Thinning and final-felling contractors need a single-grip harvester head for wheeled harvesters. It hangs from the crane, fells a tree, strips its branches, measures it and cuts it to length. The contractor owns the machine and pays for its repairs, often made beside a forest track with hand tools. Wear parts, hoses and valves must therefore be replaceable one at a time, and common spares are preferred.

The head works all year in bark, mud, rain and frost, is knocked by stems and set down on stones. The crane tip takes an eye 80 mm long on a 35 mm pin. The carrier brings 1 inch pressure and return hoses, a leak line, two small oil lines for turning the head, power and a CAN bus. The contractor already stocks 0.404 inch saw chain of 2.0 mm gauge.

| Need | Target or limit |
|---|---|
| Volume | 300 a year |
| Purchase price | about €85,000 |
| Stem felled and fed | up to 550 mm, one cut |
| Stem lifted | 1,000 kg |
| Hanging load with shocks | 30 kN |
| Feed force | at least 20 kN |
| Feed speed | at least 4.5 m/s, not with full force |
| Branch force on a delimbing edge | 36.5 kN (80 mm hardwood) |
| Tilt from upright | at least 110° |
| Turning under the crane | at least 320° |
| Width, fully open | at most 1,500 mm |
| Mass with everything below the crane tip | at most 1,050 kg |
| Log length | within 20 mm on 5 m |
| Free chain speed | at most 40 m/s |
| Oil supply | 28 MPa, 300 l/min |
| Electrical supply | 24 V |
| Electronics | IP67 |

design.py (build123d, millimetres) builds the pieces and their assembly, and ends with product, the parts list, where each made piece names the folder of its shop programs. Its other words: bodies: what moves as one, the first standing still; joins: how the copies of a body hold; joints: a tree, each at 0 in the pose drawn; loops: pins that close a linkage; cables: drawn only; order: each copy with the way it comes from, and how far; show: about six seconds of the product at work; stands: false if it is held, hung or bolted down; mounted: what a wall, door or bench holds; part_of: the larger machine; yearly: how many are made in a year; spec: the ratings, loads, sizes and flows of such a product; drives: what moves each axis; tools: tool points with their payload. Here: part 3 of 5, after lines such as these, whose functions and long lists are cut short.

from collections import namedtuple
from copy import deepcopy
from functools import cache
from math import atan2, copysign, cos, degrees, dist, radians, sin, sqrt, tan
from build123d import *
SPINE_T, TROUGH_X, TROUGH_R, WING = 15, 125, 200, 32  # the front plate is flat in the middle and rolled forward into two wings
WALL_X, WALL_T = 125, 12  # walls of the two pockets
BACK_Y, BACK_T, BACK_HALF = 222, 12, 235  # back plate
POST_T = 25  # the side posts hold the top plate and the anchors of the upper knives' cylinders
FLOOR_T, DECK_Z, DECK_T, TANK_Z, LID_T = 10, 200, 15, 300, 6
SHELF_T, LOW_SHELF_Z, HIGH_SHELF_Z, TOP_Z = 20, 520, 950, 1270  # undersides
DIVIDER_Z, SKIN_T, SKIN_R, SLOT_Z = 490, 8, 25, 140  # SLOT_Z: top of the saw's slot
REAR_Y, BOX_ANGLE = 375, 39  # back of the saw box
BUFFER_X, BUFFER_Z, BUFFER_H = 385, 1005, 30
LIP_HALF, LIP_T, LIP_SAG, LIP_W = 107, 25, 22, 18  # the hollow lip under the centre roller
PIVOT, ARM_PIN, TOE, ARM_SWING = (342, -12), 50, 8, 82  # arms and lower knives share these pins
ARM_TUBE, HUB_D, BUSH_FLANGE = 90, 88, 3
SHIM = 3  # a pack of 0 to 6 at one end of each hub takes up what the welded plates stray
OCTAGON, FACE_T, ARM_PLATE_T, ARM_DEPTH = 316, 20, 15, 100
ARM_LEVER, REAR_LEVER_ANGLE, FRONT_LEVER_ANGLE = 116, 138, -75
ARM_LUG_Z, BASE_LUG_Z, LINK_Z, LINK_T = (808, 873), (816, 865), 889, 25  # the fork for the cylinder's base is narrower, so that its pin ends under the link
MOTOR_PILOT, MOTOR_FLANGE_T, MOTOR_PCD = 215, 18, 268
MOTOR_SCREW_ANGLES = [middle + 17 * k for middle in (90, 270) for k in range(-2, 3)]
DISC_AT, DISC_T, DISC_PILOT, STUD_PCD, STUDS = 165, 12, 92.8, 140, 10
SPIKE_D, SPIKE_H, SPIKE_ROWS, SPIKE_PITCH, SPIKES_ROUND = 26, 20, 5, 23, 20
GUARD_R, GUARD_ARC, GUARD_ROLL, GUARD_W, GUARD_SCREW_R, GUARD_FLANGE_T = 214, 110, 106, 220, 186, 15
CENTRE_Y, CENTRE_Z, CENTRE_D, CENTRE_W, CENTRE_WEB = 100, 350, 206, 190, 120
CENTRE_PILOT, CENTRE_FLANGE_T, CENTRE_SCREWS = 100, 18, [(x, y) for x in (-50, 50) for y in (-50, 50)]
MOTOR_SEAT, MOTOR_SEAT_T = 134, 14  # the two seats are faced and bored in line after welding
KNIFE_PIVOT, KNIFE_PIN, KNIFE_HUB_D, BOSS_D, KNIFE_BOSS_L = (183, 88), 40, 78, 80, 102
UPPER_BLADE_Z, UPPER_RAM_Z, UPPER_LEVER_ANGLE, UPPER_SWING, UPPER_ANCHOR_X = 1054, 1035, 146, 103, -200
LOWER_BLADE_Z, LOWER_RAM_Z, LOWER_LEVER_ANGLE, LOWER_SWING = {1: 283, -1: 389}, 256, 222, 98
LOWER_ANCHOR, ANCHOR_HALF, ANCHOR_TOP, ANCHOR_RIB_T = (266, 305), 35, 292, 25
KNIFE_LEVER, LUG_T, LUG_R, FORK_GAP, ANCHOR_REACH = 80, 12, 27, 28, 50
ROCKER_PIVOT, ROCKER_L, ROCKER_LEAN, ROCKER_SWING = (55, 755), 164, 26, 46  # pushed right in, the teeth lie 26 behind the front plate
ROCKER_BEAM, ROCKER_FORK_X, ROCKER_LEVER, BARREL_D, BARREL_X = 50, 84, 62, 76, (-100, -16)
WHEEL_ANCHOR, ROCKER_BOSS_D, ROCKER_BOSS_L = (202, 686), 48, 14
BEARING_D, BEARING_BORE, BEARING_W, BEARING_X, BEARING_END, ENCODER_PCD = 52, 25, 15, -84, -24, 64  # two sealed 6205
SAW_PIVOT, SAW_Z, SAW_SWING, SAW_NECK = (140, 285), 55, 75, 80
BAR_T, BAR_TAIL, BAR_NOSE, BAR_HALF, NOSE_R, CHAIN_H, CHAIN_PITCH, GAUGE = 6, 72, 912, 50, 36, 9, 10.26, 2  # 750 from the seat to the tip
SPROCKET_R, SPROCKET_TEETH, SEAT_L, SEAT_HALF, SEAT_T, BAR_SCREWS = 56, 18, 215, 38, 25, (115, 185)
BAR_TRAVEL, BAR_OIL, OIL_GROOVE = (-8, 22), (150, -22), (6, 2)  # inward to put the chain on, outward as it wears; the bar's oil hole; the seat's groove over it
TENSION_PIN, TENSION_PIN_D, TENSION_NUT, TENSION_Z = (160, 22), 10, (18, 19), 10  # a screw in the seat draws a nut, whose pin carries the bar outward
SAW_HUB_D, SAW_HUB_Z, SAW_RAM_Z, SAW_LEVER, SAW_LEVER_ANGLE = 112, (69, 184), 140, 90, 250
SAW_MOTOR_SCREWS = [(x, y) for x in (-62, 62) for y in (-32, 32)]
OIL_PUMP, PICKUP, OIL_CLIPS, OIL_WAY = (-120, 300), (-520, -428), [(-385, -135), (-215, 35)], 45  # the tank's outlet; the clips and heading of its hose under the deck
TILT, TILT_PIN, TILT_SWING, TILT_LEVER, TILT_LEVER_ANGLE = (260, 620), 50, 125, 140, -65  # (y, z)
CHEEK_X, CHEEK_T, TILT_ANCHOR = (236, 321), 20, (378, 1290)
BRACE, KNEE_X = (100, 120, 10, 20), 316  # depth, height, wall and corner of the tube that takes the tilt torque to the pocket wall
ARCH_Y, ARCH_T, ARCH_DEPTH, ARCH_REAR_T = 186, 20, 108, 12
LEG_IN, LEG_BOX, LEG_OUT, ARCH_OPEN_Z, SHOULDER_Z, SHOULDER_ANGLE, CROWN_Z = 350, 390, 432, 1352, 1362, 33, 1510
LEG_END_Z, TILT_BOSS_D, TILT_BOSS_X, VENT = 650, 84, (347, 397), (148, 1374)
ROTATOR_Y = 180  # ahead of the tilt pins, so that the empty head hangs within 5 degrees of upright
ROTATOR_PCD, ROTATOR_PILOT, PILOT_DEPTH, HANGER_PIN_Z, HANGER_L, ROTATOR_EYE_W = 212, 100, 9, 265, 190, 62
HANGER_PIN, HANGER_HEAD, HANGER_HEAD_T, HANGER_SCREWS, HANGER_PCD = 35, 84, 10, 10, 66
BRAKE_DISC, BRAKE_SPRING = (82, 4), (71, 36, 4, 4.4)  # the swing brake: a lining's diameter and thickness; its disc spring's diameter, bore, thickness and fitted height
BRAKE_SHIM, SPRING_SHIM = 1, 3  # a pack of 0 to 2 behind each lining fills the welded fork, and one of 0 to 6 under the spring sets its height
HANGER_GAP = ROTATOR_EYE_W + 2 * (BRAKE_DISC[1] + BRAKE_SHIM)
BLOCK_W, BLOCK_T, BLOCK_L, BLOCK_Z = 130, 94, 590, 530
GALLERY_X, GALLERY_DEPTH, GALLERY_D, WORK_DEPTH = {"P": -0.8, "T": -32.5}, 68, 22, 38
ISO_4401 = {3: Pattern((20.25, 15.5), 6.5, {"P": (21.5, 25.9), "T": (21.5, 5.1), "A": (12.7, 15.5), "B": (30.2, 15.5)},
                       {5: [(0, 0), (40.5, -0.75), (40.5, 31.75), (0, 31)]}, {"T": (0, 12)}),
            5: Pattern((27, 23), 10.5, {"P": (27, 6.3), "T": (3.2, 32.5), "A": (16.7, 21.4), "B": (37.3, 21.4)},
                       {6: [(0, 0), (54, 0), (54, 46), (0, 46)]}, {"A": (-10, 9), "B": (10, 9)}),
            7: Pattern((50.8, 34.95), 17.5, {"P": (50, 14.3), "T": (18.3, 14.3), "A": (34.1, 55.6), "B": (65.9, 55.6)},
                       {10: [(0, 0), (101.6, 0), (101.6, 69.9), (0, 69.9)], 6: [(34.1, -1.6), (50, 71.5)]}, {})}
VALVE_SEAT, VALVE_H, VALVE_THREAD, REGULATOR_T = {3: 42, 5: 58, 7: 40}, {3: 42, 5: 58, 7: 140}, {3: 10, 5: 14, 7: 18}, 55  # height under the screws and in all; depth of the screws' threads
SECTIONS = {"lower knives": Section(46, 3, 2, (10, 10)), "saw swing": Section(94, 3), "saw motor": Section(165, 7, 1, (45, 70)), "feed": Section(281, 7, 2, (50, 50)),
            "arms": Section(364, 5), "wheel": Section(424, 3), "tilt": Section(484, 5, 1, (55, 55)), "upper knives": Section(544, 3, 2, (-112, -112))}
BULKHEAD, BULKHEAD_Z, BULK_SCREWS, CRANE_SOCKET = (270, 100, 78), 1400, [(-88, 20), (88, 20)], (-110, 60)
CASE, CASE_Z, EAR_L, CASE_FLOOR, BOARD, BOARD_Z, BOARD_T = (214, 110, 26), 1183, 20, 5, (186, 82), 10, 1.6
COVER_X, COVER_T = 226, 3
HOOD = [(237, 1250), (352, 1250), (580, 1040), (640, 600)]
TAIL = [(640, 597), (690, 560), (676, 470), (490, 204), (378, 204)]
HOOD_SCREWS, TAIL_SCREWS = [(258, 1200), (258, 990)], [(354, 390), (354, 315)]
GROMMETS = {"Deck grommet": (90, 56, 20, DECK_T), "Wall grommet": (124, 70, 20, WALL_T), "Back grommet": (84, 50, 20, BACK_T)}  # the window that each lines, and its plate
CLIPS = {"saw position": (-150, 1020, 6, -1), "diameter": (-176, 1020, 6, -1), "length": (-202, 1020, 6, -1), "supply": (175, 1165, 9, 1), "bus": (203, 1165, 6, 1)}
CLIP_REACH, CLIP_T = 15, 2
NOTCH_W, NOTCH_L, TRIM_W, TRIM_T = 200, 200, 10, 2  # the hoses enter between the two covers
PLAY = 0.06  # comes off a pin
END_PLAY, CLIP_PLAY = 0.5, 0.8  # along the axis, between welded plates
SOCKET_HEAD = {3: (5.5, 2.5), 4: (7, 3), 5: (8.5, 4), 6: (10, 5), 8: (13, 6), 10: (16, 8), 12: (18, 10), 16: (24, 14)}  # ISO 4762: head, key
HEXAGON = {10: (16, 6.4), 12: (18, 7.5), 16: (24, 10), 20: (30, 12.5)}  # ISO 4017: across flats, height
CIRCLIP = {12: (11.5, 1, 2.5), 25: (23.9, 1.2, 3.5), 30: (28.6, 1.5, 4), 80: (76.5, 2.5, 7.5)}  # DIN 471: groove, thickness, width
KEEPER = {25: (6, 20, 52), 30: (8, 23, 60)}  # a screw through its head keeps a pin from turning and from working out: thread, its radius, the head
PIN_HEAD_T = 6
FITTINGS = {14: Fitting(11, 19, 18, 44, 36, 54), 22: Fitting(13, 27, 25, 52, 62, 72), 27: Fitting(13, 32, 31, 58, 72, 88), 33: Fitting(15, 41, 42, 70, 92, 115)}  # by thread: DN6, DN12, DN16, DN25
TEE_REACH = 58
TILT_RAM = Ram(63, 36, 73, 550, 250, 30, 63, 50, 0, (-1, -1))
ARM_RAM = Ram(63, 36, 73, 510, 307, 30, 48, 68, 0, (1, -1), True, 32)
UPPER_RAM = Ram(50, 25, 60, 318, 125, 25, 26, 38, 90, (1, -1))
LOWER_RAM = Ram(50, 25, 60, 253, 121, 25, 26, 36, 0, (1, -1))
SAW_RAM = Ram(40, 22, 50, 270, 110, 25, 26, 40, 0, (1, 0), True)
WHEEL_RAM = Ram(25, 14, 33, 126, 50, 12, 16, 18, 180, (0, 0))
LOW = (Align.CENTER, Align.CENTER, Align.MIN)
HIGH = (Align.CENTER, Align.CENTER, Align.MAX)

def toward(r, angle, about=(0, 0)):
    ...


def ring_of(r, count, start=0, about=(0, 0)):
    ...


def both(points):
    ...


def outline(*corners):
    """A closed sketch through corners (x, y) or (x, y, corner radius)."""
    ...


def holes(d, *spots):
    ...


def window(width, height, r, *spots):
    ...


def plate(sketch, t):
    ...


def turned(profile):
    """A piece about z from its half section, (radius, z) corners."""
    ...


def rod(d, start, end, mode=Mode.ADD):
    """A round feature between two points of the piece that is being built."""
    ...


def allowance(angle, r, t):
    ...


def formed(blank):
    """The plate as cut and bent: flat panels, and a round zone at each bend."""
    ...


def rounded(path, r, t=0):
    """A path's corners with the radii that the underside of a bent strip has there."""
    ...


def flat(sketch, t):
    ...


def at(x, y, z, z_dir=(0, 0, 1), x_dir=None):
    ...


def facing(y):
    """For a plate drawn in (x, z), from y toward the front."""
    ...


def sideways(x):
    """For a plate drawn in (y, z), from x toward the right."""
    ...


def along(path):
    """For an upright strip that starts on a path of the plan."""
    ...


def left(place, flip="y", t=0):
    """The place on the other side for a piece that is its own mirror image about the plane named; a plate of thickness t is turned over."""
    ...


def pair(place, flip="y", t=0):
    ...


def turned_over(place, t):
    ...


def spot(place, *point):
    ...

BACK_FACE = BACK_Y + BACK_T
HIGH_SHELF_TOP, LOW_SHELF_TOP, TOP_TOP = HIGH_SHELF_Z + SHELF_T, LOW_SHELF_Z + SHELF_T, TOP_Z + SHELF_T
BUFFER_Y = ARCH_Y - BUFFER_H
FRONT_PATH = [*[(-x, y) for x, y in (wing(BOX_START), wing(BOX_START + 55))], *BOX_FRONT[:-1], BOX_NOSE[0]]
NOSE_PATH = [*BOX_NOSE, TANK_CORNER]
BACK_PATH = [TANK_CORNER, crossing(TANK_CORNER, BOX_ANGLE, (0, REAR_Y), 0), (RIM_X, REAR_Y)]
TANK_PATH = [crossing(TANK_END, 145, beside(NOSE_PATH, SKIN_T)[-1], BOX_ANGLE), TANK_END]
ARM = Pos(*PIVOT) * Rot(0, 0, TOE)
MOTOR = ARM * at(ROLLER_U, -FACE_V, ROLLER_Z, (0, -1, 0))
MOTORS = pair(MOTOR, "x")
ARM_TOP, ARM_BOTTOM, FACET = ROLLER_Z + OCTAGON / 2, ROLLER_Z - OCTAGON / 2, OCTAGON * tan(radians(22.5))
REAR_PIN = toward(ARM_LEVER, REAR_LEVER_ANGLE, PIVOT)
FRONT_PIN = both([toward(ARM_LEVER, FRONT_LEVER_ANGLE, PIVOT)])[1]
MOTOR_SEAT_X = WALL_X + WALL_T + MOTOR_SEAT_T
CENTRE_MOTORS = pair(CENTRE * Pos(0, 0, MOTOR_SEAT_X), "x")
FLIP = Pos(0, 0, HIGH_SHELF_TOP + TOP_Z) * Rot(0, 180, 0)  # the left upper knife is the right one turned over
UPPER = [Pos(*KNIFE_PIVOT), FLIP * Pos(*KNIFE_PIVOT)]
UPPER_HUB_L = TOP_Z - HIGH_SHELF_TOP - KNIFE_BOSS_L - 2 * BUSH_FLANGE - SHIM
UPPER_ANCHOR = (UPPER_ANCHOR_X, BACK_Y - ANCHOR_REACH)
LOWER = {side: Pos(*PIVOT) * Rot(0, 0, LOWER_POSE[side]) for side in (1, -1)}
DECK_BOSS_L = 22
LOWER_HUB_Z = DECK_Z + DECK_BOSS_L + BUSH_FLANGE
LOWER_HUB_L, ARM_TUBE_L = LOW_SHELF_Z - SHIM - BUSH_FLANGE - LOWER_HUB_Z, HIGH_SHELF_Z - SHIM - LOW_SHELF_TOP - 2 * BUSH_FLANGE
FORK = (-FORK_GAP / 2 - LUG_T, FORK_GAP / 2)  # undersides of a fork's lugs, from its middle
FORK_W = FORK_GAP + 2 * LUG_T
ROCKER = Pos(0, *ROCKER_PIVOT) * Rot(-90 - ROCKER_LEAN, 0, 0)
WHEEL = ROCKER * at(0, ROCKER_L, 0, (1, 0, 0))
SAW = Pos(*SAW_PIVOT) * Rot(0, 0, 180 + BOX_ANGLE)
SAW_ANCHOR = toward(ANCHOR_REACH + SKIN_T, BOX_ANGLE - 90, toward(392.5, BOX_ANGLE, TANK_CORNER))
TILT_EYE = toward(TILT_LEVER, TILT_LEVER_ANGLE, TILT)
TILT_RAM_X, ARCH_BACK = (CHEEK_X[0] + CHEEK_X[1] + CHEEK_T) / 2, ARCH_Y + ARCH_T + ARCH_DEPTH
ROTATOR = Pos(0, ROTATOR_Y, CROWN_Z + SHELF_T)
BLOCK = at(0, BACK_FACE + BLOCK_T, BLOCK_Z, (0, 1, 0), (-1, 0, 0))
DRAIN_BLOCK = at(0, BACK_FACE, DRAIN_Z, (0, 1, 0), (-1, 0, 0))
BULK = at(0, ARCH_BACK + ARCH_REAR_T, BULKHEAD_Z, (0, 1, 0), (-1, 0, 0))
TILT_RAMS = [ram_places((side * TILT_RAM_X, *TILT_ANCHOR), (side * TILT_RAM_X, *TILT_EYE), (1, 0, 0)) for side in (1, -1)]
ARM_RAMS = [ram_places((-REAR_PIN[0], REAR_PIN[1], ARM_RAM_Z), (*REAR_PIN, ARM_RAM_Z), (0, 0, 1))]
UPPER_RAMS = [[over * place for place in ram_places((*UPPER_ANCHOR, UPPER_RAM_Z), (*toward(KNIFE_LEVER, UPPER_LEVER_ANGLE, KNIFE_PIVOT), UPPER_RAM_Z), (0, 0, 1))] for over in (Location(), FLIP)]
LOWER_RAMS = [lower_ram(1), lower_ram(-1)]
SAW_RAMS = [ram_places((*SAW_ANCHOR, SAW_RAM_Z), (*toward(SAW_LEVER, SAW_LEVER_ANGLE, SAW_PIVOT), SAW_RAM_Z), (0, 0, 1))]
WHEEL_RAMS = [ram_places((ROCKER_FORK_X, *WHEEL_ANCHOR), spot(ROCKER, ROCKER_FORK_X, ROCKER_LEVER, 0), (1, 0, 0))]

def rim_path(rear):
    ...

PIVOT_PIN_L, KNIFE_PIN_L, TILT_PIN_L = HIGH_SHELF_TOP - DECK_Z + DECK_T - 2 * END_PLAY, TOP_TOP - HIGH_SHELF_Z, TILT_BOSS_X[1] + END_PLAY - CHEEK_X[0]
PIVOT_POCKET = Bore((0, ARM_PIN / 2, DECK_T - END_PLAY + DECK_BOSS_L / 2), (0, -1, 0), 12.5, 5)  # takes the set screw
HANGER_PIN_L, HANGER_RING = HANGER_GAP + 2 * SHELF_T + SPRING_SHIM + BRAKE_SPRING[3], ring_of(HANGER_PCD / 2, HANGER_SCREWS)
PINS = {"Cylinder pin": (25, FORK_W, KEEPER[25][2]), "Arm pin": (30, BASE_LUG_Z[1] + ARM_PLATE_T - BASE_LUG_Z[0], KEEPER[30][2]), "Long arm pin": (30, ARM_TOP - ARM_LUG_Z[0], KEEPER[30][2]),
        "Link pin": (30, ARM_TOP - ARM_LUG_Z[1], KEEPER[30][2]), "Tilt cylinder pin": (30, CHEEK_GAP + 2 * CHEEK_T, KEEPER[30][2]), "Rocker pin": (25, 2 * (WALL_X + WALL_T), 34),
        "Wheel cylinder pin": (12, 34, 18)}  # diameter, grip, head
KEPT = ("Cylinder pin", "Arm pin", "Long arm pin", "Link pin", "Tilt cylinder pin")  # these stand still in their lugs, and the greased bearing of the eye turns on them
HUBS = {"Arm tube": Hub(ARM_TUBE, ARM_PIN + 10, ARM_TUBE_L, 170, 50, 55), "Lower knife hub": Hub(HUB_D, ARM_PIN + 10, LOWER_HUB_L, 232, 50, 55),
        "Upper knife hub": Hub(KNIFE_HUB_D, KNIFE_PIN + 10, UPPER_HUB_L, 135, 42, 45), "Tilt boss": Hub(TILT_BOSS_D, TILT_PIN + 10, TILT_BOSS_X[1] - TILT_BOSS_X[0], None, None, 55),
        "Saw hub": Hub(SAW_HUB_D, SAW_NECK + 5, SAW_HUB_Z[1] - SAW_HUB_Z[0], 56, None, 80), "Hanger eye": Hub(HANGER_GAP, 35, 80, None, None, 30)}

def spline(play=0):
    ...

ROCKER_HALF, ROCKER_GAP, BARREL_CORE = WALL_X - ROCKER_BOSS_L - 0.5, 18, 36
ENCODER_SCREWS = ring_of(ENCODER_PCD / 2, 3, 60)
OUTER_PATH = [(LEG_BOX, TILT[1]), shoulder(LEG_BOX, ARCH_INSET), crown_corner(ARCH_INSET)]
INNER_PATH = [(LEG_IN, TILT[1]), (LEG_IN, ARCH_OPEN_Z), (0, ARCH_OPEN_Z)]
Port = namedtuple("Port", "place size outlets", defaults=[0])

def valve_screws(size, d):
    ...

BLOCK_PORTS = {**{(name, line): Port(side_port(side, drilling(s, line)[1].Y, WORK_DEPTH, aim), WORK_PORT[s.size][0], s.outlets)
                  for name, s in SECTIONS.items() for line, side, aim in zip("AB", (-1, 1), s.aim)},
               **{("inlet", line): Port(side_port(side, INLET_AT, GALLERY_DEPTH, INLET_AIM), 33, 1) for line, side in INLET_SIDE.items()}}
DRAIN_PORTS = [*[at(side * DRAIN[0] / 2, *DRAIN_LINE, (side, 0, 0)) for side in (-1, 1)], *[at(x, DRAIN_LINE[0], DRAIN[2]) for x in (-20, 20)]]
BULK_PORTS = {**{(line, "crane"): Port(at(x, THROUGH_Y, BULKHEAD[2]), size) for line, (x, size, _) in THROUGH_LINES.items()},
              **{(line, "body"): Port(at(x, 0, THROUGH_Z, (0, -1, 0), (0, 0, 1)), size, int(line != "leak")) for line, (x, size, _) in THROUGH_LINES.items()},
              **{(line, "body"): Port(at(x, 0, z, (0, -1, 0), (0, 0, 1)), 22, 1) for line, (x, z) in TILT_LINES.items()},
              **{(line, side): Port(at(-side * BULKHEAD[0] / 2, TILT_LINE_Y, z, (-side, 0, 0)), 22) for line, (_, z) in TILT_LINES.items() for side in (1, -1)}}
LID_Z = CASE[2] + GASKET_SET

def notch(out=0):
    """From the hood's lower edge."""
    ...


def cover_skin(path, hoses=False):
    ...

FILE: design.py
def hood_blank():
    return cover_skin(HOOD, hoses=True)


def make_hood():
    return formed(hood_blank())


def tail_blank():
    return cover_skin(TAIL)


def make_tail():
    return formed(tail_blank())


def cover_side(corners, screws):
    with BuildSketch() as sketch:
        add(outline(*corners))
        holes(11, *screws)
    return flat(sketch, COVER_T)


def hood_side_blank():
    return cover_side([*rounded(HOOD, 12, COVER_T), (HOOD[0][0], HOOD[-1][1])], HOOD_SCREWS)


def make_hood_side():
    return formed(hood_side_blank())


def tail_side_blank():
    return cover_side([*rounded(TAIL, 12, COVER_T), (290, 204), (290, 310, 20), (HOOD[0][0], 330), (HOOD[0][0], TAIL[0][1])], TAIL_SCREWS)


def make_tail_side():
    return formed(tail_side_blank())


# ---------------------------------------------------------------- bought parts
def hexagon(across_flats, z0, z1, mode=Mode.ADD):
    with BuildSketch(Plane.XY.offset(z0), mode=Mode.PRIVATE) as sketch:
        RegularPolygon(across_flats / 2, 6, major_radius=False)
    extrude(Plane.XY.offset(z0) * sketch.sketch_local, amount=z1 - z0, dir=(0, 0, 1), mode=mode)


def make_screw(d, length):
    head, key = SOCKET_HEAD[d]
    with BuildPart() as screw:
        add(turned([(0, -length), (d / 2 - 0.4, -length), (d / 2, 0.4 - length), (d / 2, 0), (head / 2, 0), (head / 2, 0.9 * d), (head / 2 - 0.1 * d, d), (0, d)]))
        hexagon(key, 0.45 * d, d, Mode.SUBTRACT)
    return screw.part


def make_bolt(d, length):
    with BuildPart() as bolt:
        Cylinder(d / 2, length, align=HIGH)
        hexagon(HEXAGON[d][0], 0, HEXAGON[d][1])
    return bolt.part


def make_nut():
    with BuildPart() as nut:
        add(turned([(0, 0), (8.45, 0), (8.45, 13), (7.2, 14.4), (0, 14.4)]))
        hexagon(HEXAGON[12][0], 0, 10.8)
        Cylinder(6, 30, mode=Mode.SUBTRACT)
    return nut.part


def ring(bore, d, length):
    return turned([(bore / 2, 0), (d / 2, 0), (d / 2, length), (bore / 2, length)])


def make_circlip(d):
    groove, t, width = CIRCLIP[d]
    with BuildPart() as clip:
        add(ring(groove, groove + 2 * width, t))
        Box(d, 0.15 * d, 10, align=(Align.MIN, Align.CENTER, Align.CENTER), mode=Mode.SUBTRACT)
    return clip.part


def make_nipple():
    with BuildPart() as nipple:
        add(turned([(0, -5.5), (4, -5.5), (4, 0), (3, 0), (3, 3), (2.4, 4.4), (2.4, 5.8), (3.2, 6.8), (3.2, 7.9), (1.6, 10.5), (0, 10.5)]))
        hexagon(9, 0, 3)
    return nipple.part


def make_fitting(d, outlets=0):
    """A port stud, swivel nut and crimped ferrule; with one outlet its stem is bent square, and with two it is a tee and an elbow, each with nut and ferrule."""
    thread, flats, ferrule, high, reach, length = FITTINGS[d]
    stem = 0.45 * d
    with BuildPart() as fitting:
        add(turned([(0, -thread), (d / 2, -thread), (d / 2, 0), (stem, 0), (stem, 0.45 * high), (0, 0.45 * high)]))
        hexagon(flats, 0, 0.14 * high)
        hexagon(flats, 0.18 * high, 0.4 * high)
        if outlets == 1:
            rod(0.8 * d, (0, 0, 0), (0, 0, reach - d))
            revolve(Plane.XY.offset(reach - d) * Face(Wire.make_circle(0.4 * d)), Axis((d, 0, reach - d), (0, 1, 0)), 90)
            rod(0.8 * d, (d, 0, reach), (length - 1, 0, reach))
        if outlets == 2:
            rod(d, (0, 0, 0), (0, 0, fitting_mouths(d, 2)[1].position.Z + d / 2))
        for end in fitting_mouths(d, outlets):
            rod(ferrule, spot(end, 0, 0, -0.55 * high), spot(end, 0, 0, 0))
            if outlets == 2:
                rod(0.9 * d, spot(end, 0, 0, -length), spot(end, 0, 0, -1))
                extrude(end * Pos(0, 0, -0.82 * high) * outline(*ring_of(flats / sqrt(3), 6)), amount=0.22 * high, dir=(1, 0, 0))
        Cylinder(0.28 * d, 2 * (0.4 * high if outlets else high), mode=Mode.SUBTRACT)
    return fitting.part


def fitting_mouths(d, outlets):
    """Where the hoses leave a fitting."""
    _, flats, _, high, reach, length = FITTINGS[d]
    heights = [reach] if outlets == 1 else [TEE_REACH + k * round(1.7 * flats) for k in range(outlets)]
    return [at(length, 0, z, (1, 0, 0)) for z in heights] or [Pos(0, 0, high)]


BANJO_MOUTH = at(30, 0, 6, (1, 0, 0))


def make_banjo():
    with BuildPart() as banjo:
        add(turned([(0, -10), (4, -10), (4, 0), (7, 0), (7, 12), (0, 12)]))
        hexagon(12, 12, 17)
        rod(11, (0, 0, 6), spot(BANJO_MOUTH, 0, 0, 0))
    return banjo.part


def make_plug():
    with BuildPart() as plug:
        add(turned([(0, -14), (12, -14), (12, 0), (14.5, 0), (14.5, 4), (0, 4)]))
        hexagon(12, -4, 4, Mode.SUBTRACT)
    return plug.part


SENSOR_L = 46


def make_pressure_sensor():
    with BuildPart() as sensor:
        add(turned([(0, -11), (7, -11), (7, 0), (10, 0), (10, 34), (6, 36), (6, SENSOR_L), (0, SENSOR_L)]))
        hexagon(22, 0, 10)
    return sensor.part


STRAINER_MOUTH = at(52, 0, 19, (1, 0, 0))


def make_strainer():
    """Its gauze stands in the tank; it is screwed in from below, and drains the tank when it is taken out."""
    with BuildPart() as strainer:
        add(turned([(0, -75), (10, -75), (10, -DECK_T), (12, -DECK_T), (12, 0), (9, 0), (9, 28), (0, 28)]))
        hexagon(30, 0, 9)
        rod(14, (0, 0, 19), spot(STRAINER_MOUTH, 0, 0, 0))
    return strainer.part


def make_brake_spring():
    d, bore, t, high = BRAKE_SPRING
    return turned([(bore / 2, high - t), (d / 2, 0), (d / 2, t), (bore / 2, high)])


def make_set_screw(d, length):
    with BuildPart() as screw:
        add(turned([(0, -length), (d / 2 - 0.6, -length), (d / 2, 0.6 - length), (d / 2, 0), (0, 0)]))
        hexagon(d / 2, -0.8 * d, 0, Mode.SUBTRACT)
    return screw.part


def make_buffer():
    return turned([(0, -10), (4, -10), (4, 0), (20, 0), (20, BUFFER_H - 4), (16, BUFFER_H), (0, BUFFER_H)])


def make_edge_trim():
    with BuildPart() as trim:
        extrude(Plane.XY.offset(-TRIM_T) * (notch(TRIM_W) - notch(-TRIM_T)), amount=COVER_T + 2 * TRIM_T, dir=(0, 0, 1))
        extrude(notch(TRIM_W + 1) - notch(), amount=COVER_T, dir=(0, 0, 1), mode=Mode.SUBTRACT)
    return trim.part


def make_grommet(name):
    width, height, r, t = GROMMETS[name]
    with BuildPart() as grommet:
        for out, amount in ((0, -t), (5, TRIM_T)):
            with BuildSketch():
                RectangleRounded(width + 2 * out, height + 2 * out, r + out)
                window(width - 2 * TRIM_T, height - 2 * TRIM_T, r - TRIM_T, (0, 0))
            extrude(amount=amount)
    return grommet.part


def make_cable_clip(d):
    high = d / 2 + CLIP_T
    with BuildPart() as clip:
        Box(CLIP_REACH + 6, 12, CLIP_T, align=(Align.MIN, Align.CENTER, Align.MIN))
        rod(2 * high, (0, -6, high), (0, 6, high))
        rod(d, (0, -6, high), (0, 6, high), Mode.SUBTRACT)
        rod(6.4, (CLIP_REACH, 0, 0), (CLIP_REACH, 0, CLIP_T), Mode.SUBTRACT)
    return clip.part


def ram_sizes(ram):
    """Eye radius, piston length, start of the bore and end of the barrel."""
    eye, piston, start = ram.pin * 0.95 + 1, round(0.5 * ram.bore), ram.neck + round(0.2 * ram.bore)
    return eye, piston, start, min(ram.closed - eye - 8, start + piston + ram.stroke + 1.6 * ram.bore)


def ram_ports(ram):
    """For each port: its foot on the barrel, its elbow, and the end of its ferrule."""
    _, _, start, end = ram_sizes(ram)
    foot, top, tip = [toward(ram.tube / 2 + out, ram.ports) for out in (-3, 0.2 * ram.bore, 0.2 * ram.bore + 9)]
    return [((x, *foot), (x, *top), (x + 32 * lead, *top) if lead else (x, *tip)) for x, lead in zip((start + 2, end - 14), ram.lead)]


def ram_lead(ram):
    """The foot, the corner and the end of the position sensor's connector."""
    x, z = ram.neck + 9, -ram.tube / 2 - 8
    return (x, 0, z + 10), (x, 0, z), (x + 24, 0, z)


def ram_eye(ram, way, neck):
    eye, width = ram_sizes(ram)[0], ram.base_w if way > 0 and ram.base_w else ram.eye_w
    Cylinder(eye, width)
    extrude(outline((0, -0.9 * eye), (way * neck, -0.6 * eye), (way * neck, 0.6 * eye), (0, 0.9 * eye)), amount=width / 2, both=True)
    if ram.pin in KEEPER:  # the nipple of its spherical bearing
        rod(7, *[(*toward(eye + out, 90 - 10 * way), 0) for out in (-2, 8)])


def make_barrel(ram):
    _, piston, start, end = ram_sizes(ram)
    with BuildPart() as barrel:
        rod(ram.tube, (ram.neck, 0, 0), (end, 0, 0))
        chamfer(barrel.edges().filter_by(GeomType.CIRCLE), 2)
        ram_eye(ram, 1, ram.neck + 1)
        for foot, elbow, mouth in ram_ports(ram):
            boss = 16 if ram.bore < 30 else 22 if ram.bore < 60 else 28
            rod(boss, foot, Vector(elbow) + (Vector(elbow) - Vector(foot)).normalized() * max(9, boss / 2 - 2))
            if mouth[0] != elbow[0]:
                rod(boss - 5, elbow, mouth)
        if ram.sensor:
            foot, corner, mouth = ram_lead(ram)
            rod(13, foot, Vector(corner) - (0, 0, 6))
            rod(10, corner, mouth)
        rod(ram.bore, (start, 0, 0), (start + piston + ram.stroke, 0, 0), Mode.SUBTRACT)
        rod(ram.rod + 0.1, (start, 0, 0), (end, 0, 0), Mode.SUBTRACT)
        Cylinder(ram.pin / 2, 2 * ram.tube, mode=Mode.SUBTRACT)
    return barrel.part


def make_ram_rod(ram):
    eye, piston, start, _ = ram_sizes(ram)
    with BuildPart() as piston_rod:
        rod(ram.bore - 0.1, (start - ram.closed, 0, 0), (start + piston - ram.closed, 0, 0))
        rod(ram.rod, (start - ram.closed, 0, 0), (-eye + 2, 0, 0))
        ram_eye(ram, -1, eye + 4)
        Cylinder(ram.pin / 2, 2 * ram.tube, mode=Mode.SUBTRACT)
    return piston_rod.part


FEED_PORTS = [at(x, -90, -FACE_T - 59, (0, -1, 0)) for x in (-26, 26)]
FEED_DRAIN = at(0, -MOTOR_PILOT / 2, -38, (0, -1, 0))


def make_feed_motor():
    with BuildPart() as case:
        add(turned([(0, -165), (66, -165), (75, -156), (75, -52), (MOTOR_PILOT / 2, -52), (MOTOR_PILOT / 2, 0), (116, 0), (116, MOTOR_FLANGE_T), (98, MOTOR_FLANGE_T + 8),
                    (92, 90), (70, 120), (70, DISC_AT - 18), (35.05, DISC_AT - 18), (35.05, -20), (0, -20)]))
        with BuildSketch():
            Circle(150)
            Rectangle(178, 400, mode=Mode.INTERSECT)
            Circle(100, mode=Mode.SUBTRACT)
            holes(17.5, *[toward(MOTOR_PCD / 2, angle) for angle in MOTOR_SCREW_ANGLES])
        extrude(amount=MOTOR_FLANGE_T)
        with Locations((0, -60, FEED_PORTS[0].position.Z)):
            Box(96, 60, 44)
        for place in FEED_PORTS:
            rod(27, spot(place, 0, 0, 0), spot(place, 0, 0, -16), Mode.SUBTRACT)
        rod(14, spot(FEED_DRAIN, 0, 0, 1), spot(FEED_DRAIN, 0, 0, -14), Mode.SUBTRACT)
    return case.part


def make_feed_shaft():
    with BuildPart() as shaft:
        add(turned([(0, -19.9), (35, -19.9), (35, DISC_AT - 17.9), (88, DISC_AT - 17.9), (88, DISC_AT), (46.35, DISC_AT), (46.35, DISC_AT + DISC_T + 2), (44, DISC_AT + DISC_T + 4), (0, DISC_AT + DISC_T + 4)]))
        for x, y in ring_of(STUD_PCD / 2, STUDS, 18):
            rod(12, (x, y, DISC_AT), (x, y, DISC_AT + DISC_T + 18))
    return shaft.part


CENTRE_NOSE = MOTOR_SEAT_X - CENTRE_WEB / 2 - END_PLAY
CENTRE_PORTS = [at(x, 58, 140, (0, 1, 0)) for x in (-22, 22)]
CENTRE_DRAINS = [Pos(0, y, 210) for y in (22, -22)]

def make_centre_motor():
    with BuildPart() as case:
        add(turned([(20.05, 8 - CENTRE_NOSE), (42, 8 - CENTRE_NOSE), (CENTRE_PILOT / 2 - 0.02, -20), (CENTRE_PILOT / 2 - 0.02, 0), (56, 0), (56, 180), (50, 186), (0, 186), (0, 20), (20.05, 20)]))
        with BuildSketch():
            RectangleRounded(124, 124, 12)
            Circle(30, mode=Mode.SUBTRACT)
            holes(13.5, *CENTRE_SCREWS)
        extrude(amount=CENTRE_FLANGE_T)
        with Locations((0, CENTRE_PORTS[0].position.Y - 25, CENTRE_PORTS[0].position.Z)):
            Box(80, 50, 56)
        for place in CENTRE_PORTS:
            rod(27, spot(place, 0, 0, 0), spot(place, 0, 0, -16), Mode.SUBTRACT)
        for place in CENTRE_DRAINS:
            rod(17, spot(place, 0, 0, 0), spot(place, 0, 0, -30))
    return case.part


def make_centre_shaft():
    with BuildPart() as shaft:
        add(turned([(0, -CENTRE_NOSE), (27, -CENTRE_NOSE), (27, 7.9 - CENTRE_NOSE), (20, 7.9 - CENTRE_NOSE), (20, 19.9), (0, 19.9)]))
        extrude(Plane.XY.offset(-CENTRE_NOSE) * spline(0.04), amount=CENTRE_WEB / 2 - 1, dir=(0, 0, -1))
    return shaft.part


SAW_BEND = Pos(0, 0, 70) * Rot(-30, 0, 0)  # the bent axis
SAW_PORTS = [SAW_BEND * Pos(x, 0, 140) for x in (-22, 22)]
SAW_DRAIN = at(-70, 0, 50, (-1, 0, 0))
NECK_END, SPROCKET_Z = SAW_HUB_Z[0] - 9 - DECK_Z, SAW_Z - 4 - DECK_Z


def make_saw_motor():
    groove, t, _ = CIRCLIP[SAW_NECK]
    neck, seat = (SAW_NECK - PLAY) / 2, SAW_HUB_Z[0] - DECK_Z - 0.2
    with BuildPart() as case:
        add(turned([(0, 0), (44, 0), (44, 70), (0, 70)]))
        with Locations((0, 0, 70)):
            Sphere(46)
        with Locations(SAW_BEND):
            Cylinder(45, 100, align=LOW)
            with Locations((0, 0, 100)):
                Box(100, 84, 40, align=LOW)
        add(turned([(0, NECK_END), (neck, NECK_END), (neck, seat - t - 0.1), (groove / 2, seat - t - 0.1), (groove / 2, seat), (neck, seat), (neck, 0), (0, 0)]))
        with BuildSketch():
            RectangleRounded(150, 96, 14)
            holes(11, *SAW_MOTOR_SCREWS)
        extrude(amount=16)
        rod(17, spot(SAW_DRAIN, 0, 0, 0), spot(SAW_DRAIN, 0, 0, -35))
        rod(30.1, (0, 0, NECK_END), (0, 0, 0), Mode.SUBTRACT)
        rod(36.1, (0, 0, -20), (0, 0, 0), Mode.SUBTRACT)
        for place in SAW_PORTS:
            rod(27, spot(place, 0, 0, 0), spot(place, 0, 0, -16), Mode.SUBTRACT)
    return case.part


def flatted(play=0):
    with BuildSketch(mode=Mode.PRIVATE) as sketch:
        Circle(12.5 - play)
        Rectangle(40, 20 - 2 * play, mode=Mode.INTERSECT)
    return sketch.sketch


def make_saw_shaft():
    with BuildPart() as shaft:
        add(turned([(0, SPROCKET_Z + 8), (15, SPROCKET_Z + 8), (15, -19.9), (18, -19.9), (18, -0.1), (0, -0.1)]))
        extrude(Plane.XY.offset(SPROCKET_Z + 0.2) * flatted(0.03), amount=7.8)
        rod(10, (0, 0, SPROCKET_Z), (0, 0, SPROCKET_Z + 24), Mode.SUBTRACT)
    return shaft.part


def make_sprocket():
    with BuildPart() as sprocket:
        with BuildSketch():
            Circle(SPROCKET_R)
            holes(11, *ring_of(SPROCKET_R - 1, SPROCKET_TEETH))
            add(flatted(), mode=Mode.SUBTRACT)
        extrude(amount=8)
    return sprocket.part


def chain_line(out):
    """The loop round sprocket and bar, out beyond the rails."""
    tail, nose = SPROCKET_R + out, NOSE_R + out
    side = [(0, tail), (330, BAR_HALF + out), (620, BAR_HALF + out), (BAR_NOSE, nose)]
    with BuildSketch(mode=Mode.PRIVATE) as sketch:
        add(outline(*[(x, -y) for x, y in side], *side[::-1]))
        Circle(tail)
        with Locations((BAR_NOSE, 0)):
            Circle(nose)
    return sketch.sketch


def rail_band(out, deep):
    """The strip along the rails in which the drive links run."""
    with BuildSketch(mode=Mode.PRIVATE) as sketch:
        add(chain_line(out))
        add(chain_line(-deep), mode=Mode.SUBTRACT)
        Rectangle(400, 200, mode=Mode.SUBTRACT)
    return sketch.sketch


OIL_MOUTH = (235, -48)


def make_bar():
    with BuildPart() as bar:
        with BuildSketch():
            add(chain_line(0))
            add(outline((-80, -80), (260, -80), (260, -56), (BAR_TAIL, -36), (BAR_TAIL, 36), (260, 56), (260, 80), (-80, 80)), mode=Mode.SUBTRACT)
            SlotCenterToCenter(2 * (BAR_SCREWS[1] - BAR_TRAVEL[0]), 12.4, mode=Mode.SUBTRACT)  # open at the tail, so that the bar comes off its loosened screws
            holes(5, BAR_OIL)
            holes(TENSION_PIN_D + 0.2, TENSION_PIN)
        extrude(amount=BAR_T)
        with BuildSketch(Plane.XY.offset((BAR_T - GAUGE) / 2)):  # the oil's channel, from its hole to the groove where the chain runs on
            SlotCenterPoint([(a + b) / 2 for a, b in zip(BAR_OIL, OIL_MOUTH)], OIL_MOUTH, 4)
        extrude(amount=GAUGE, mode=Mode.SUBTRACT)
        extrude(Plane.XY.offset((BAR_T - GAUGE) / 2) * rail_band(1, 7), amount=GAUGE, dir=(0, 0, 1), mode=Mode.SUBTRACT)
    return bar.part


def make_chain():
    with BuildPart() as chain:
        with BuildSketch():
            add(chain_line(CHAIN_H - 4))
            line = chain_line(CHAIN_H - 5).face().outer_wire()
            cutters = round(line.length / (4 * CHAIN_PITCH))
            for k in range(cutters):
                here, way = line @ (k / cutters), line % (k / cutters)
                add(outline((-8, -3), (8, -3), (8, 3), (7, 4.5), (-8, 3.5)).rotate(Axis.Z, degrees(atan2(way.Y, way.X)) + 180).translate(here))
            add(chain_line(0.03), mode=Mode.SUBTRACT)
        extrude(amount=8)
        extrude(Plane.XY.offset(4 - GAUGE / 2 + 0.03) * rail_band(1, 5), amount=GAUGE - 0.06, dir=(0, 0, 1))
    return chain.part


def make_oil_pump():
    with BuildPart() as pump:
        with BuildSketch():
            RectangleRounded(100, 44, 8)
            holes(9, (-40, 0), (40, 0))
        extrude(amount=8)
        Box(56, 44, 50, align=LOW)
        for x in (-16, 16):
            rod(12, (x, 0, 50), (x, 0, 70))
        rod(12, (0, 0, 50), (0, 0, 66))
    return pump.part


def make_rotator_case():
    with BuildPart() as case:
        add(turned([(0, -8), ((ROTATOR_PILOT - PLAY) / 2, -8), ((ROTATOR_PILOT - PLAY) / 2, 0), (124, 0), (124, 22), (74, 22), (74, 55), (90, 60), (90, 92), (87, 94), (90, 96), (90, 140), (87, 142), (90, 144),
                    (90, 165), (70, 178), (45.05, 178), (45.05, 140), (60.05, 140), (60.05, 70), (0, 70)]))
        for x, y in ring_of(ROTATOR_PCD / 2, 6):
            rod(17.5, (x, y, 0), (x, y, 22), Mode.SUBTRACT)
    return case.part


def make_rotator_shaft():
    with BuildPart() as shaft:
        add(turned([(0, 70.1), (60, 70.1), (60, 139.9), (45, 139.9), (45, 178.2), (62, 178.2), (62, 208), (0, 208)]))
        with BuildSketch(Plane.YZ):
            add(outline((-42, 208), (42, 208), (42, HANGER_PIN_Z + 42, 41), (-42, HANGER_PIN_Z + 42, 41)))
            holes(HANGER_PIN, (0, HANGER_PIN_Z))
        extrude(amount=ROTATOR_EYE_W / 2, both=True)
        for x in (-14, 14):  # for the crane's two lines
            rod(19, (x, 40, 193), (x, 84, 193))
    return shaft.part


def make_encoder():
    """Its spigot holds the bearings and seals the barrel."""
    deep = BEARING_X - BARREL_X[0]
    with BuildPart() as encoder:
        add(turned([(0, -6), (BARREL_D / 2, -6), (BARREL_D / 2, 0), (BEARING_D / 2 - 0.03, 0), (BEARING_D / 2 - 0.03, deep), (22, deep), (22, deep - 12), (0, deep - 12)]))
        for x, y in ENCODER_SCREWS:
            rod(5.5, (x, y, -6), (x, y, 0), Mode.SUBTRACT)
        rod(6, (0, 30, -3), (0, BARREL_D / 2 + 12, -3))
    return encoder.part


VALVE_FACE, COILS, VALVE_PLUG = {3: (66, 46), 5: (90, 70), 7: (124, 92)}, {3: (36, 100), 5: (48, 108), 7: (36, 100)}, 22  # a coil's diameter and reach


def valve_base(size, high):
    with BuildSketch(mode=Mode.PRIVATE) as sketch:
        RectangleRounded(*VALVE_FACE[size], 4)
        for d in ISO_4401[size].screws:
            holes(1.1 * d, *valve_screws(size, d))
    return plate(sketch.sketch, high)


def make_valve(size):
    """A 4/3 valve with a coil at each end and one plug; the largest has these on a pilot stage."""
    high, (d, reach) = VALVE_H[size], COILS[size]
    with BuildPart() as valve:
        add(valve_base(size, VALVE_SEAT[size]))
        if high > VALVE_SEAT[size]:
            with Locations((0, 0, VALVE_SEAT[size])):
                Box(160, 50, 56, align=LOW)
                Box(*VALVE_FACE[3], high - VALVE_SEAT[size], align=LOW)
        for side in (1, -1):
            rod(d, (side * 32, 0, high - d / 2 - 2), (side * reach, 0, high - d / 2 - 2))
        rod(15, (0, 0, high), (0, 0, high + VALVE_PLUG))
    return valve.part


def make_flow_regulator():
    return valve_base(7, REGULATOR_T)


def make_board_socket():
    """Its collar squeezes the gasket under the lid."""
    collar, top = CASE[2] - BOARD_Z - BOARD_T, LID_Z + 14 - BOARD_Z - BOARD_T
    return turned([(0, 0), (7.5, 0), (7.5, collar - 3), (9, collar - 3), (9, collar), (6, collar), (6, top), (0, top)])


PLUG_L = 42


def make_cable_plug():
    return turned([(6, 0), (8, 0), (8, 14), (7, 15), (7, 30), (4.5, PLUG_L), (0, PLUG_L), (0, 10.2), (6, 10.2)])


CRANE_LEADS = [(0, 26), (0, 13)]  # supply and bus


def make_crane_socket():
    with BuildPart() as socket:
        add(turned([(0, -11), (7, -11), (7, 0), (14, 0), (14, 34), (12, 34), (12, 48), (9, 48), (9, 36), (0, 36)]))
        for (x, z), d in zip(CRANE_LEADS, (13, 9)):
            rod(d, (x, 0, z), (x, -30, z))
    return socket.part


# ---------------------------------------------------------------- where the copies stand, by body
HANDS = {1: "right", -1: "left"}
DOWN = Rot(180, 0, 0)


def spread(place, points, z=0):
    return [place * Pos(x, y, z) for x, y in points]


def handed(body, places, flip="y", t=0):
    """Places on the right-hand body, and their like on the left."""
    return {body.format("right"): places, body.format("left"): [left(place, flip, t) for place in places]}


def on_motors(body, places):
    return {body.format(hand): [motor * place for place in places] for hand, motor in zip(HANDS.values(), MOTORS)}


def outboard(place):
    return {"right arm": [MOTORS[0] * place], "left arm": [MOTORS[1] * Rot(0, 0, 180) * place]}


def upper(places):
    return {f"upper {hand} knife": [knife * place for place in places] for hand, knife in zip(HANDS.values(), UPPER)}


def lower(places, flip="y", t=0):
    return {f"lower {hand} knife": [LOWER[side] * p if side > 0 else left(LOWER[side] * p, flip, t) for p in places] for side, hand in HANDS.items()}


def staggered(z, t):
    """At each lower blade's own height."""
    return {body: lower([Pos(0, 0, LOWER_BLADE_Z[side] + z)], "z", t)[body] for side, body in zip(HANDS, lower([]))}


def fork(place):
    return [place * Pos(0, 0, z) for z in FORK]


def ends(z, length):
    return [Pos(0, 0, z) * DOWN, Pos(0, 0, z + length)]


def radial(r, angle, z):
    return Rot(0, 0, angle) * at(r, 0, z, (1, 0, 0))


def spikes(r, rows, start):
    step = 360 / SPIKES_ROUND
    return [radial(r, start + step * (k + row % 2 / 2), z) for row, z in enumerate(rows) for k in range(SPIKES_ROUND)]


def nipple(hub):
    return radial(HUBS[hub].d / 2, 0, HUBS[hub].nipple)


def clips(pin):
    d, grip, _ = PINS[pin]
    return {body: [place * Pos(0, 0, -grip - CLIP_PLAY - 0.05 - CIRCLIP[d][1]) for place in places] for body, places in PIN_PLACES[pin].items()}


def on_heads(pins, radius=0):
    """On top of the heads of these pins: in the middle, or at the keeper screw."""
    return merged(*[{body: [place * Pos(-radius, 0, PIN_HEAD_T) for place in places] for body, places in PIN_PLACES[pin].items()} for pin in pins])


def merged(*tables):
    return {body: [p for table in tables for p in table.get(body, [])] for body in dict.fromkeys(b for table in tables for b in table)}


UPPER_FORK = Rot(0, 0, UPPER_LEVER_ANGLE) * Pos(0, 0, UPPER_RAM_Z)
LOWER_FORK = Rot(0, 0, LOWER_LEVER_ANGLE) * Pos(0, 0, LOWER_RAM_Z)
SAW_FORK = Pos(*SAW_PIVOT, SAW_RAM_Z) * Rot(0, 0, SAW_LEVER_ANGLE)
ANCHORS = [*[over * Pos(*UPPER_ANCHOR, UPPER_RAM_Z) * Rot(0, 0, -90) for over in (Location(), FLIP)],
           *[Pos(x, y, LOWER_RAM_Z) * Rot(0, 0, -90) for x, y in both([LOWER_ANCHOR])], Pos(*SAW_ANCHOR, SAW_RAM_Z) * Rot(0, 0, BOX_ANGLE - 90)]
FORK_EYE = Pos(KNIFE_LEVER, 0, FORK_W / 2)
ARM_TUBE_AT, LOWER_HUB_AT, UPPER_HUB_AT = Rot(0, 0, 200) * Pos(0, 0, LOW_SHELF_TOP + BUSH_FLANGE), Pos(0, 0, LOWER_HUB_Z), Pos(0, 0, HIGH_SHELF_TOP + BUSH_FLANGE)
SAW_HUB_AT = SAW * Rot(0, 0, 180) * Pos(0, 0, SAW_HUB_Z[0])
KNIFE_BOSSES = [knife * Pos(0, 0, TOP_Z - KNIFE_BOSS_L) * Rot(0, 0, -90) for knife in UPPER]
TILT_SLEEVES = pair(at(CHEEK_X[0] + CHEEK_T, *TILT, (1, 0, 0)))
PIVOT_ENDS = [Pos(x, y) * end for x, y in both([PIVOT]) for end in ends(DECK_Z - DECK_T, PIVOT_PIN_L + 2 * END_PLAY)]
GUARD_AT = Rot(0, 0, GUARD_ROLL / 2) * along([(GUARD_R + SKIN_T, 0), (GUARD_R + SKIN_T, -1)]) * Pos(allowance(GUARD_ROLL, GUARD_R, SKIN_T) / 2, 0)
LEG_WALLS = [facing(TILT[0]) * along(path) for path in (INNER_PATH, [(-x, z) for x, z in OUTER_PATH])]
HANGER = ROTATOR * Pos(0, 0, HANGER_PIN_Z)
SAW_MOTOR = Pos(*SAW_PIVOT, DECK_Z)
BAR_Z, CATCHER_Z = SAW_Z - BAR_T / 2, DECK_Z + SPROCKET_Z - LID_T
ENCODER = WHEEL * Pos(0, 0, BARREL_X[0])
VALVE_AT = {name: BLOCK * Pos(0, s.at, REGULATOR_T * (name == "saw motor")) for name, s in SECTIONS.items()}
VALVES = {size: [VALVE_AT[name] for name, s in SECTIONS.items() if s.size == size] for size in ISO_4401}
VALVE_SCREWS = {"Main valve screw": ([VALVE_AT["feed"]], 7, 10), "Main valve side screw": ([VALVE_AT["feed"]], 7, 6), "Regulator screw": ([VALVE_AT["saw motor"]], 7, 10),
                "Regulator side screw": ([VALVE_AT["saw motor"]], 7, 6), "Cylinder valve screw": (VALVES[5], 5, 6), "Valve screw": (VALVES[3], 3, 5)}
GALLERY_ENDS = [BLOCK * at(x, y, -GALLERY_DEPTH, (0, way, 0)) for y, way in ((BLOCK_L, 1), (0, -1)) for x in GALLERY_X.values()]
STRAINER = Pos(*PICKUP, DECK_Z - DECK_T) * Rot(0, 0, 70) * DOWN
OIL_CLIP_AT = [Pos(*clip, DECK_Z - DECK_T) * Rot(0, 0, OIL_WAY - 90) * DOWN for clip in OIL_CLIPS]
HANGER_HEAD_AT = HANGER * sideways(HANGER_GAP / 2 + SHELF_T)
HANGER_END = HANGER_HEAD_AT * Pos(0, 0, -HANGER_PIN_L) * DOWN
TILT_PINS = pair(at(TILT_BOSS_X[1] + END_PLAY, *TILT, (1, 0, 0)))
ARM_NIPPLE = ARM * ARM_TUBE_AT * nipple("Arm tube")
COVER_SEATS = [place for screw in (*HOOD_SCREWS, *TAIL_SCREWS) for place in pair(at(COVER_X + COVER_T, *screw, (1, 0, 0)))]
CLIP_AT = {name: at(x, BACK_FACE, z, (0, 1, 0), (-1, 0, 0)) for name, (x, z, _, _) in CLIPS.items()}
# The two centre motors face each other, and so turn opposite hands: on both the series hose comes to the front port, which is not the same port of the two.
CENTRE_ELBOWS = {(side, line): Port(at(*spot(motor * port, 0, 0, 0), (0, 0, 1), (side * cos(radians(aim)), sin(radians(aim)), 0)), 27, 1)
                 for side, motor in zip(HANDS, CENTRE_MOTORS) for line, port, aim in zip(("series", "return"), CENTRE_PORTS[::side], (0, 150))}
PORTS = {"valve block": ("frame", [port._replace(place=BLOCK * port.place) for port in BLOCK_PORTS.values()]),
         "saw motor": ("frame", [Port(SAW_MOTOR * place, 27) for place in SAW_PORTS]),
         "centre motors": ("frame", list(CENTRE_ELBOWS.values())),
         "drain block": ("frame", [Port(DRAIN_BLOCK * place, 14) for place in DRAIN_PORTS]),
         "bulkhead": ("arch", [port._replace(place=BULK * port.place) for port in BULK_PORTS.values()]),
         **{arm: (arm, list(map(Port, places, (27, 27, 14)))) for arm, places in on_motors("{} arm", [*FEED_PORTS, FEED_DRAIN]).items()}}
FITTING_KINDS = {"Small fitting": (14, 0), "Cylinder fitting": (22, 0), "Motor fitting": (27, 0), "Supply fitting": (33, 0),
                 "Cylinder elbow": (22, 1), "Motor elbow": (27, 1), "Supply elbow": (33, 1), "Small tee": (14, 2), "Motor tee": (27, 2)}
RAMS = {"Tilt": (TILT_RAM, dict(zip(("right tilt", "left tilt"), TILT_RAMS))), "Arm": (ARM_RAM, {"arm": ARM_RAMS[0]}),
        "Upper knife": (UPPER_RAM, dict(zip(("upper right", "upper left"), UPPER_RAMS))), "Lower knife": (LOWER_RAM, dict(zip(("lower right", "lower left"), LOWER_RAMS))),
        "Saw": (SAW_RAM, {"saw": SAW_RAMS[0]}), "Wheel": (WHEEL_RAM, {"wheel": WHEEL_RAMS[0]})}
PIN_PLACES = {
    "Cylinder pin": merged({"frame": [place * Pos(0, 0, FORK_W / 2) for place in [*ANCHORS[:4], ANCHORS[4] * DOWN]], "saw": [SAW_FORK * Pos(SAW_LEVER, 0, FORK_W / 2)]},
                           upper([UPPER_FORK * FORK_EYE]), lower([LOWER_FORK * FORK_EYE])),
    "Arm pin": {"left arm": [left(Pos(*REAR_PIN, BASE_LUG_Z[0]) * Rot(0, 0, REAR_LEVER_ANGLE)) * DOWN]},
    "Long arm pin": {"right arm": [Pos(*REAR_PIN, ARM_LUG_Z[0]) * Rot(0, 0, REAR_LEVER_ANGLE) * DOWN]},
    "Link pin": {"left arm": [Pos(*FRONT_PIN, ARM_TOP) * Rot(0, 0, 180 - FRONT_LEVER_ANGLE)]},
    "Tilt cylinder pin": {body: pair(at(CHEEK_X[1] + CHEEK_T, *eye, (1, 0, 0))) for body, eye in (("frame", TILT_EYE), ("arch", TILT_ANCHOR))},
    "Rocker pin": {"frame": [at(WALL_X + WALL_T, *ROCKER_PIVOT, (1, 0, 0))]},
    "Wheel cylinder pin": {"frame": [at(ROCKER_FORK_X - 17, *WHEEL_ANCHOR, (-1, 0, 0))], "rocker": [ROCKER * at(ROCKER_FORK_X - 17, ROCKER_LEVER, 0, (-1, 0, 0))]},
}
PLACES = {
    "Hanger cheek": {"hanger": turned_over(HANGER * sideways(HANGER_GAP / 2), SHELF_T)},
    "Hanger eye": {"hanger": [HANGER * Pos(0, 0, HANGER_L) * facing(HUBS["Hanger eye"].length / 2)]},
    "Hanger pin": {"hanger": [HANGER_HEAD_AT]},
    "Hanger screw": {"hanger": spread(HANGER_HEAD_AT, HANGER_RING, HANGER_HEAD_T)},
    "Brake lining": {"hanger": turned_over(HANGER * sideways(ROTATOR_EYE_W / 2), BRAKE_DISC[1])},
    "Brake shim": {"hanger": turned_over(HANGER * sideways(HANGER_GAP / 2 - BRAKE_SHIM), BRAKE_SHIM)},
    "Spring shim": {"hanger": [HANGER_END * Pos(0, 0, -BRAKE_SPRING[3] - SPRING_SHIM)]},
    "Brake spring": {"hanger": [HANGER_END * Pos(0, 0, -BRAKE_SPRING[3])]},
    "Rotator shaft": {"rotator shaft": [ROTATOR]},
    "Rotator case": {"arch": [ROTATOR]},
    "Arch front": {"arch": [facing(ARCH_Y + ARCH_T)]},
    "Arch rear": {"arch": [facing(ARCH_BACK + ARCH_REAR_T)]},
    "Inner wall": {"arch": pair(LEG_WALLS[0])},
    "Outer wall": {"arch": pair(LEG_WALLS[1])[::-1]},
    "Crown": {"arch": [Pos(0, ROTATOR_Y, CROWN_Z)]},
    "Inner arch lug": {"arch": turned_over(sideways(CHEEK_X[0]), CHEEK_T)},
    "Outer arch lug": {"arch": turned_over(sideways(CHEEK_X[1]), CHEEK_T)},
    "Tilt boss": {"arch": pair(at(TILT_BOSS_X[0], *TILT, (1, 0, 0)))},
    "Bulkhead": {"arch": [BULK]},
    "Crane socket": {"arch": [BULK * Pos(*CRANE_SOCKET, BULKHEAD[2])]},
    "Front plate": {"frame": [facing(SPINE_T)]},
    "Pocket wall": {"frame": turned_over(sideways(WALL_X), WALL_T)},
    "Back plate": {"frame": [facing(BACK_FACE)]},
    "Motor seat": {"frame": [motor * Pos(0, 0, -MOTOR_SEAT_T) for motor in CENTRE_MOTORS]},
    "Lower lip": {"frame": [Pos(0, 0, DECK_Z - DECK_T - LIP_T)]},
    "Divider": {"frame": [Pos(0, 0, DIVIDER_Z)]},
    "Low shelf": {"frame": turned_over(Pos(0, 0, LOW_SHELF_Z), SHELF_T)},
    "High shelf": {"frame": [Pos(0, 0, HIGH_SHELF_Z)]},
    "Top plate": {"frame": [Pos(0, 0, TOP_Z)]},
    "Side post": {"frame": turned_over(sideways(BACK_HALF), POST_T)},
    "Right rim": {"frame": [along(rim_path(BUFFER_Y))]},
    "Left rim": {"frame": [left(along(rim_path(BUFFER_Y)))]},
    "Deck rim": {"frame": [along(rim_path(REAR_Y))]},
    "Buffer plate": {"frame": turned_over(facing(BUFFER_Y), FLOOR_T)},
    "Box front": {"frame": [along(FRONT_PATH)]},
    "Box nose": {"frame": [along(NOSE_PATH)]},
    "Box back": {"frame": [along(BACK_PATH)]},
    "Box floor": {"frame": [Location()]},
    "Deck": {"frame": [Pos(0, 0, DECK_Z - DECK_T)]},
    "Tank end": {"frame": [along(TANK_PATH)]},
    "Tank lid": {"frame": [Pos(0, 0, TANK_Z)]},
    "Cheek": {"frame": [place for x in CHEEK_X for place in turned_over(sideways(x), CHEEK_T)]},
    "Brace": {"frame": pair(at(WALL_X + WALL_T, BACK_Y - BRACE[0] / 2, LOW_SHELF_TOP + BRACE[1] / 2, (1, 0, 0)))},
    "Anchor lug": {"frame": [lug_at for place in ANCHORS for lug_at in fork(place)]},
    "Anchor post": {"frame": turned_over(Pos(LOWER_ANCHOR[0], 0) * facing(LOWER_ANCHOR[1] + ANCHOR_REACH + SHELF_T), SHELF_T)},
    "Anchor rib": {"frame": turned_over(sideways(LOWER_ANCHOR[0] + ANCHOR_HALF), ANCHOR_RIB_T)},
    "Wheel lug": {"frame": [at(ROCKER_FORK_X + x, *WHEEL_ANCHOR, (1, 0, 0)) for x in (-17, ROCKER_GAP / 2)]},
    "Cover tab": {"frame": [place for screw in HOOD_SCREWS for place in pair(at(COVER_X - WALL_T, *screw, (1, 0, 0)))]},
    "Cover post": {"frame": pair(at(COVER_X - WALL_T, *TAIL_SCREWS[0], (1, 0, 0), (0, 0, 1)))},
    "Deck boss": {"frame": spread(Location(), both([PIVOT]), DECK_Z)},
    "Rocker boss": {"frame": pair(at(WALL_X, *ROCKER_PIVOT, (-1, 0, 0)))},
    "Knife boss": {"frame": KNIFE_BOSSES},
    "Tilt sleeve": {"frame": TILT_SLEEVES},
    "Pivot pin": {"frame": spread(Location(), both([PIVOT]), DECK_Z - DECK_T + END_PLAY)},
    "Knife pin": {"frame": [knife * Pos(0, 0, HIGH_SHELF_Z) * Rot(0, 0, -90) for knife in UPPER]},
    "Tilt pin": {"frame": TILT_PINS},
    "Pin cap": {"frame": PIVOT_ENDS, "hanger": [HANGER_END]},
    "Pivot set screw": {"frame": [at(x, y + ARM_PIN / 2 - PIVOT_POCKET.depth - 0.5 + 25, DECK_Z + DECK_BOSS_L / 2, (0, 1, 0)) for x, y in both([PIVOT])]},
    "Pivot shim": {"frame": [*[place for z in (LOW_SHELF_Z, HIGH_SHELF_Z) for place in spread(Location(), both([PIVOT]), z - SHIM)], *pair(at(CHEEK_X[1] + CHEEK_T, *TILT, (1, 0, 0)))]},
    "Knife shim": {"frame": [boss * Pos(0, 0, -SHIM) for boss in KNIFE_BOSSES]},
    "Keeper screw M6": on_heads(KEPT[:1], KEEPER[25][1]),
    "Keeper screw M8": on_heads(KEPT[1:], KEEPER[30][1]),
    **PIN_PLACES,

    "Pivot bush": merged(handed("{} arm", [ARM * ARM_TUBE_AT * end for end in ends(0, ARM_TUBE_L)]), lower(ends(LOWER_HUB_Z, LOWER_HUB_L)), {"arch": pair(at(TILT_BOSS_X[0], *TILT, (-1, 0, 0)))}),
    "Knife bush": upper([UPPER_HUB_AT * end for end in ends(0, UPPER_HUB_L)]),
    "Arm tube": handed("{} arm", [ARM * ARM_TUBE_AT]),
    "Nipple guard": handed("{} arm", [ARM_NIPPLE]),
    "Right face plate": {"right arm": [MOTOR * Pos(0, 0, -FACE_T)]},
    "Left face plate": {"left arm": [left(MOTOR * Pos(0, 0, -FACE_T), "z", FACE_T)]},
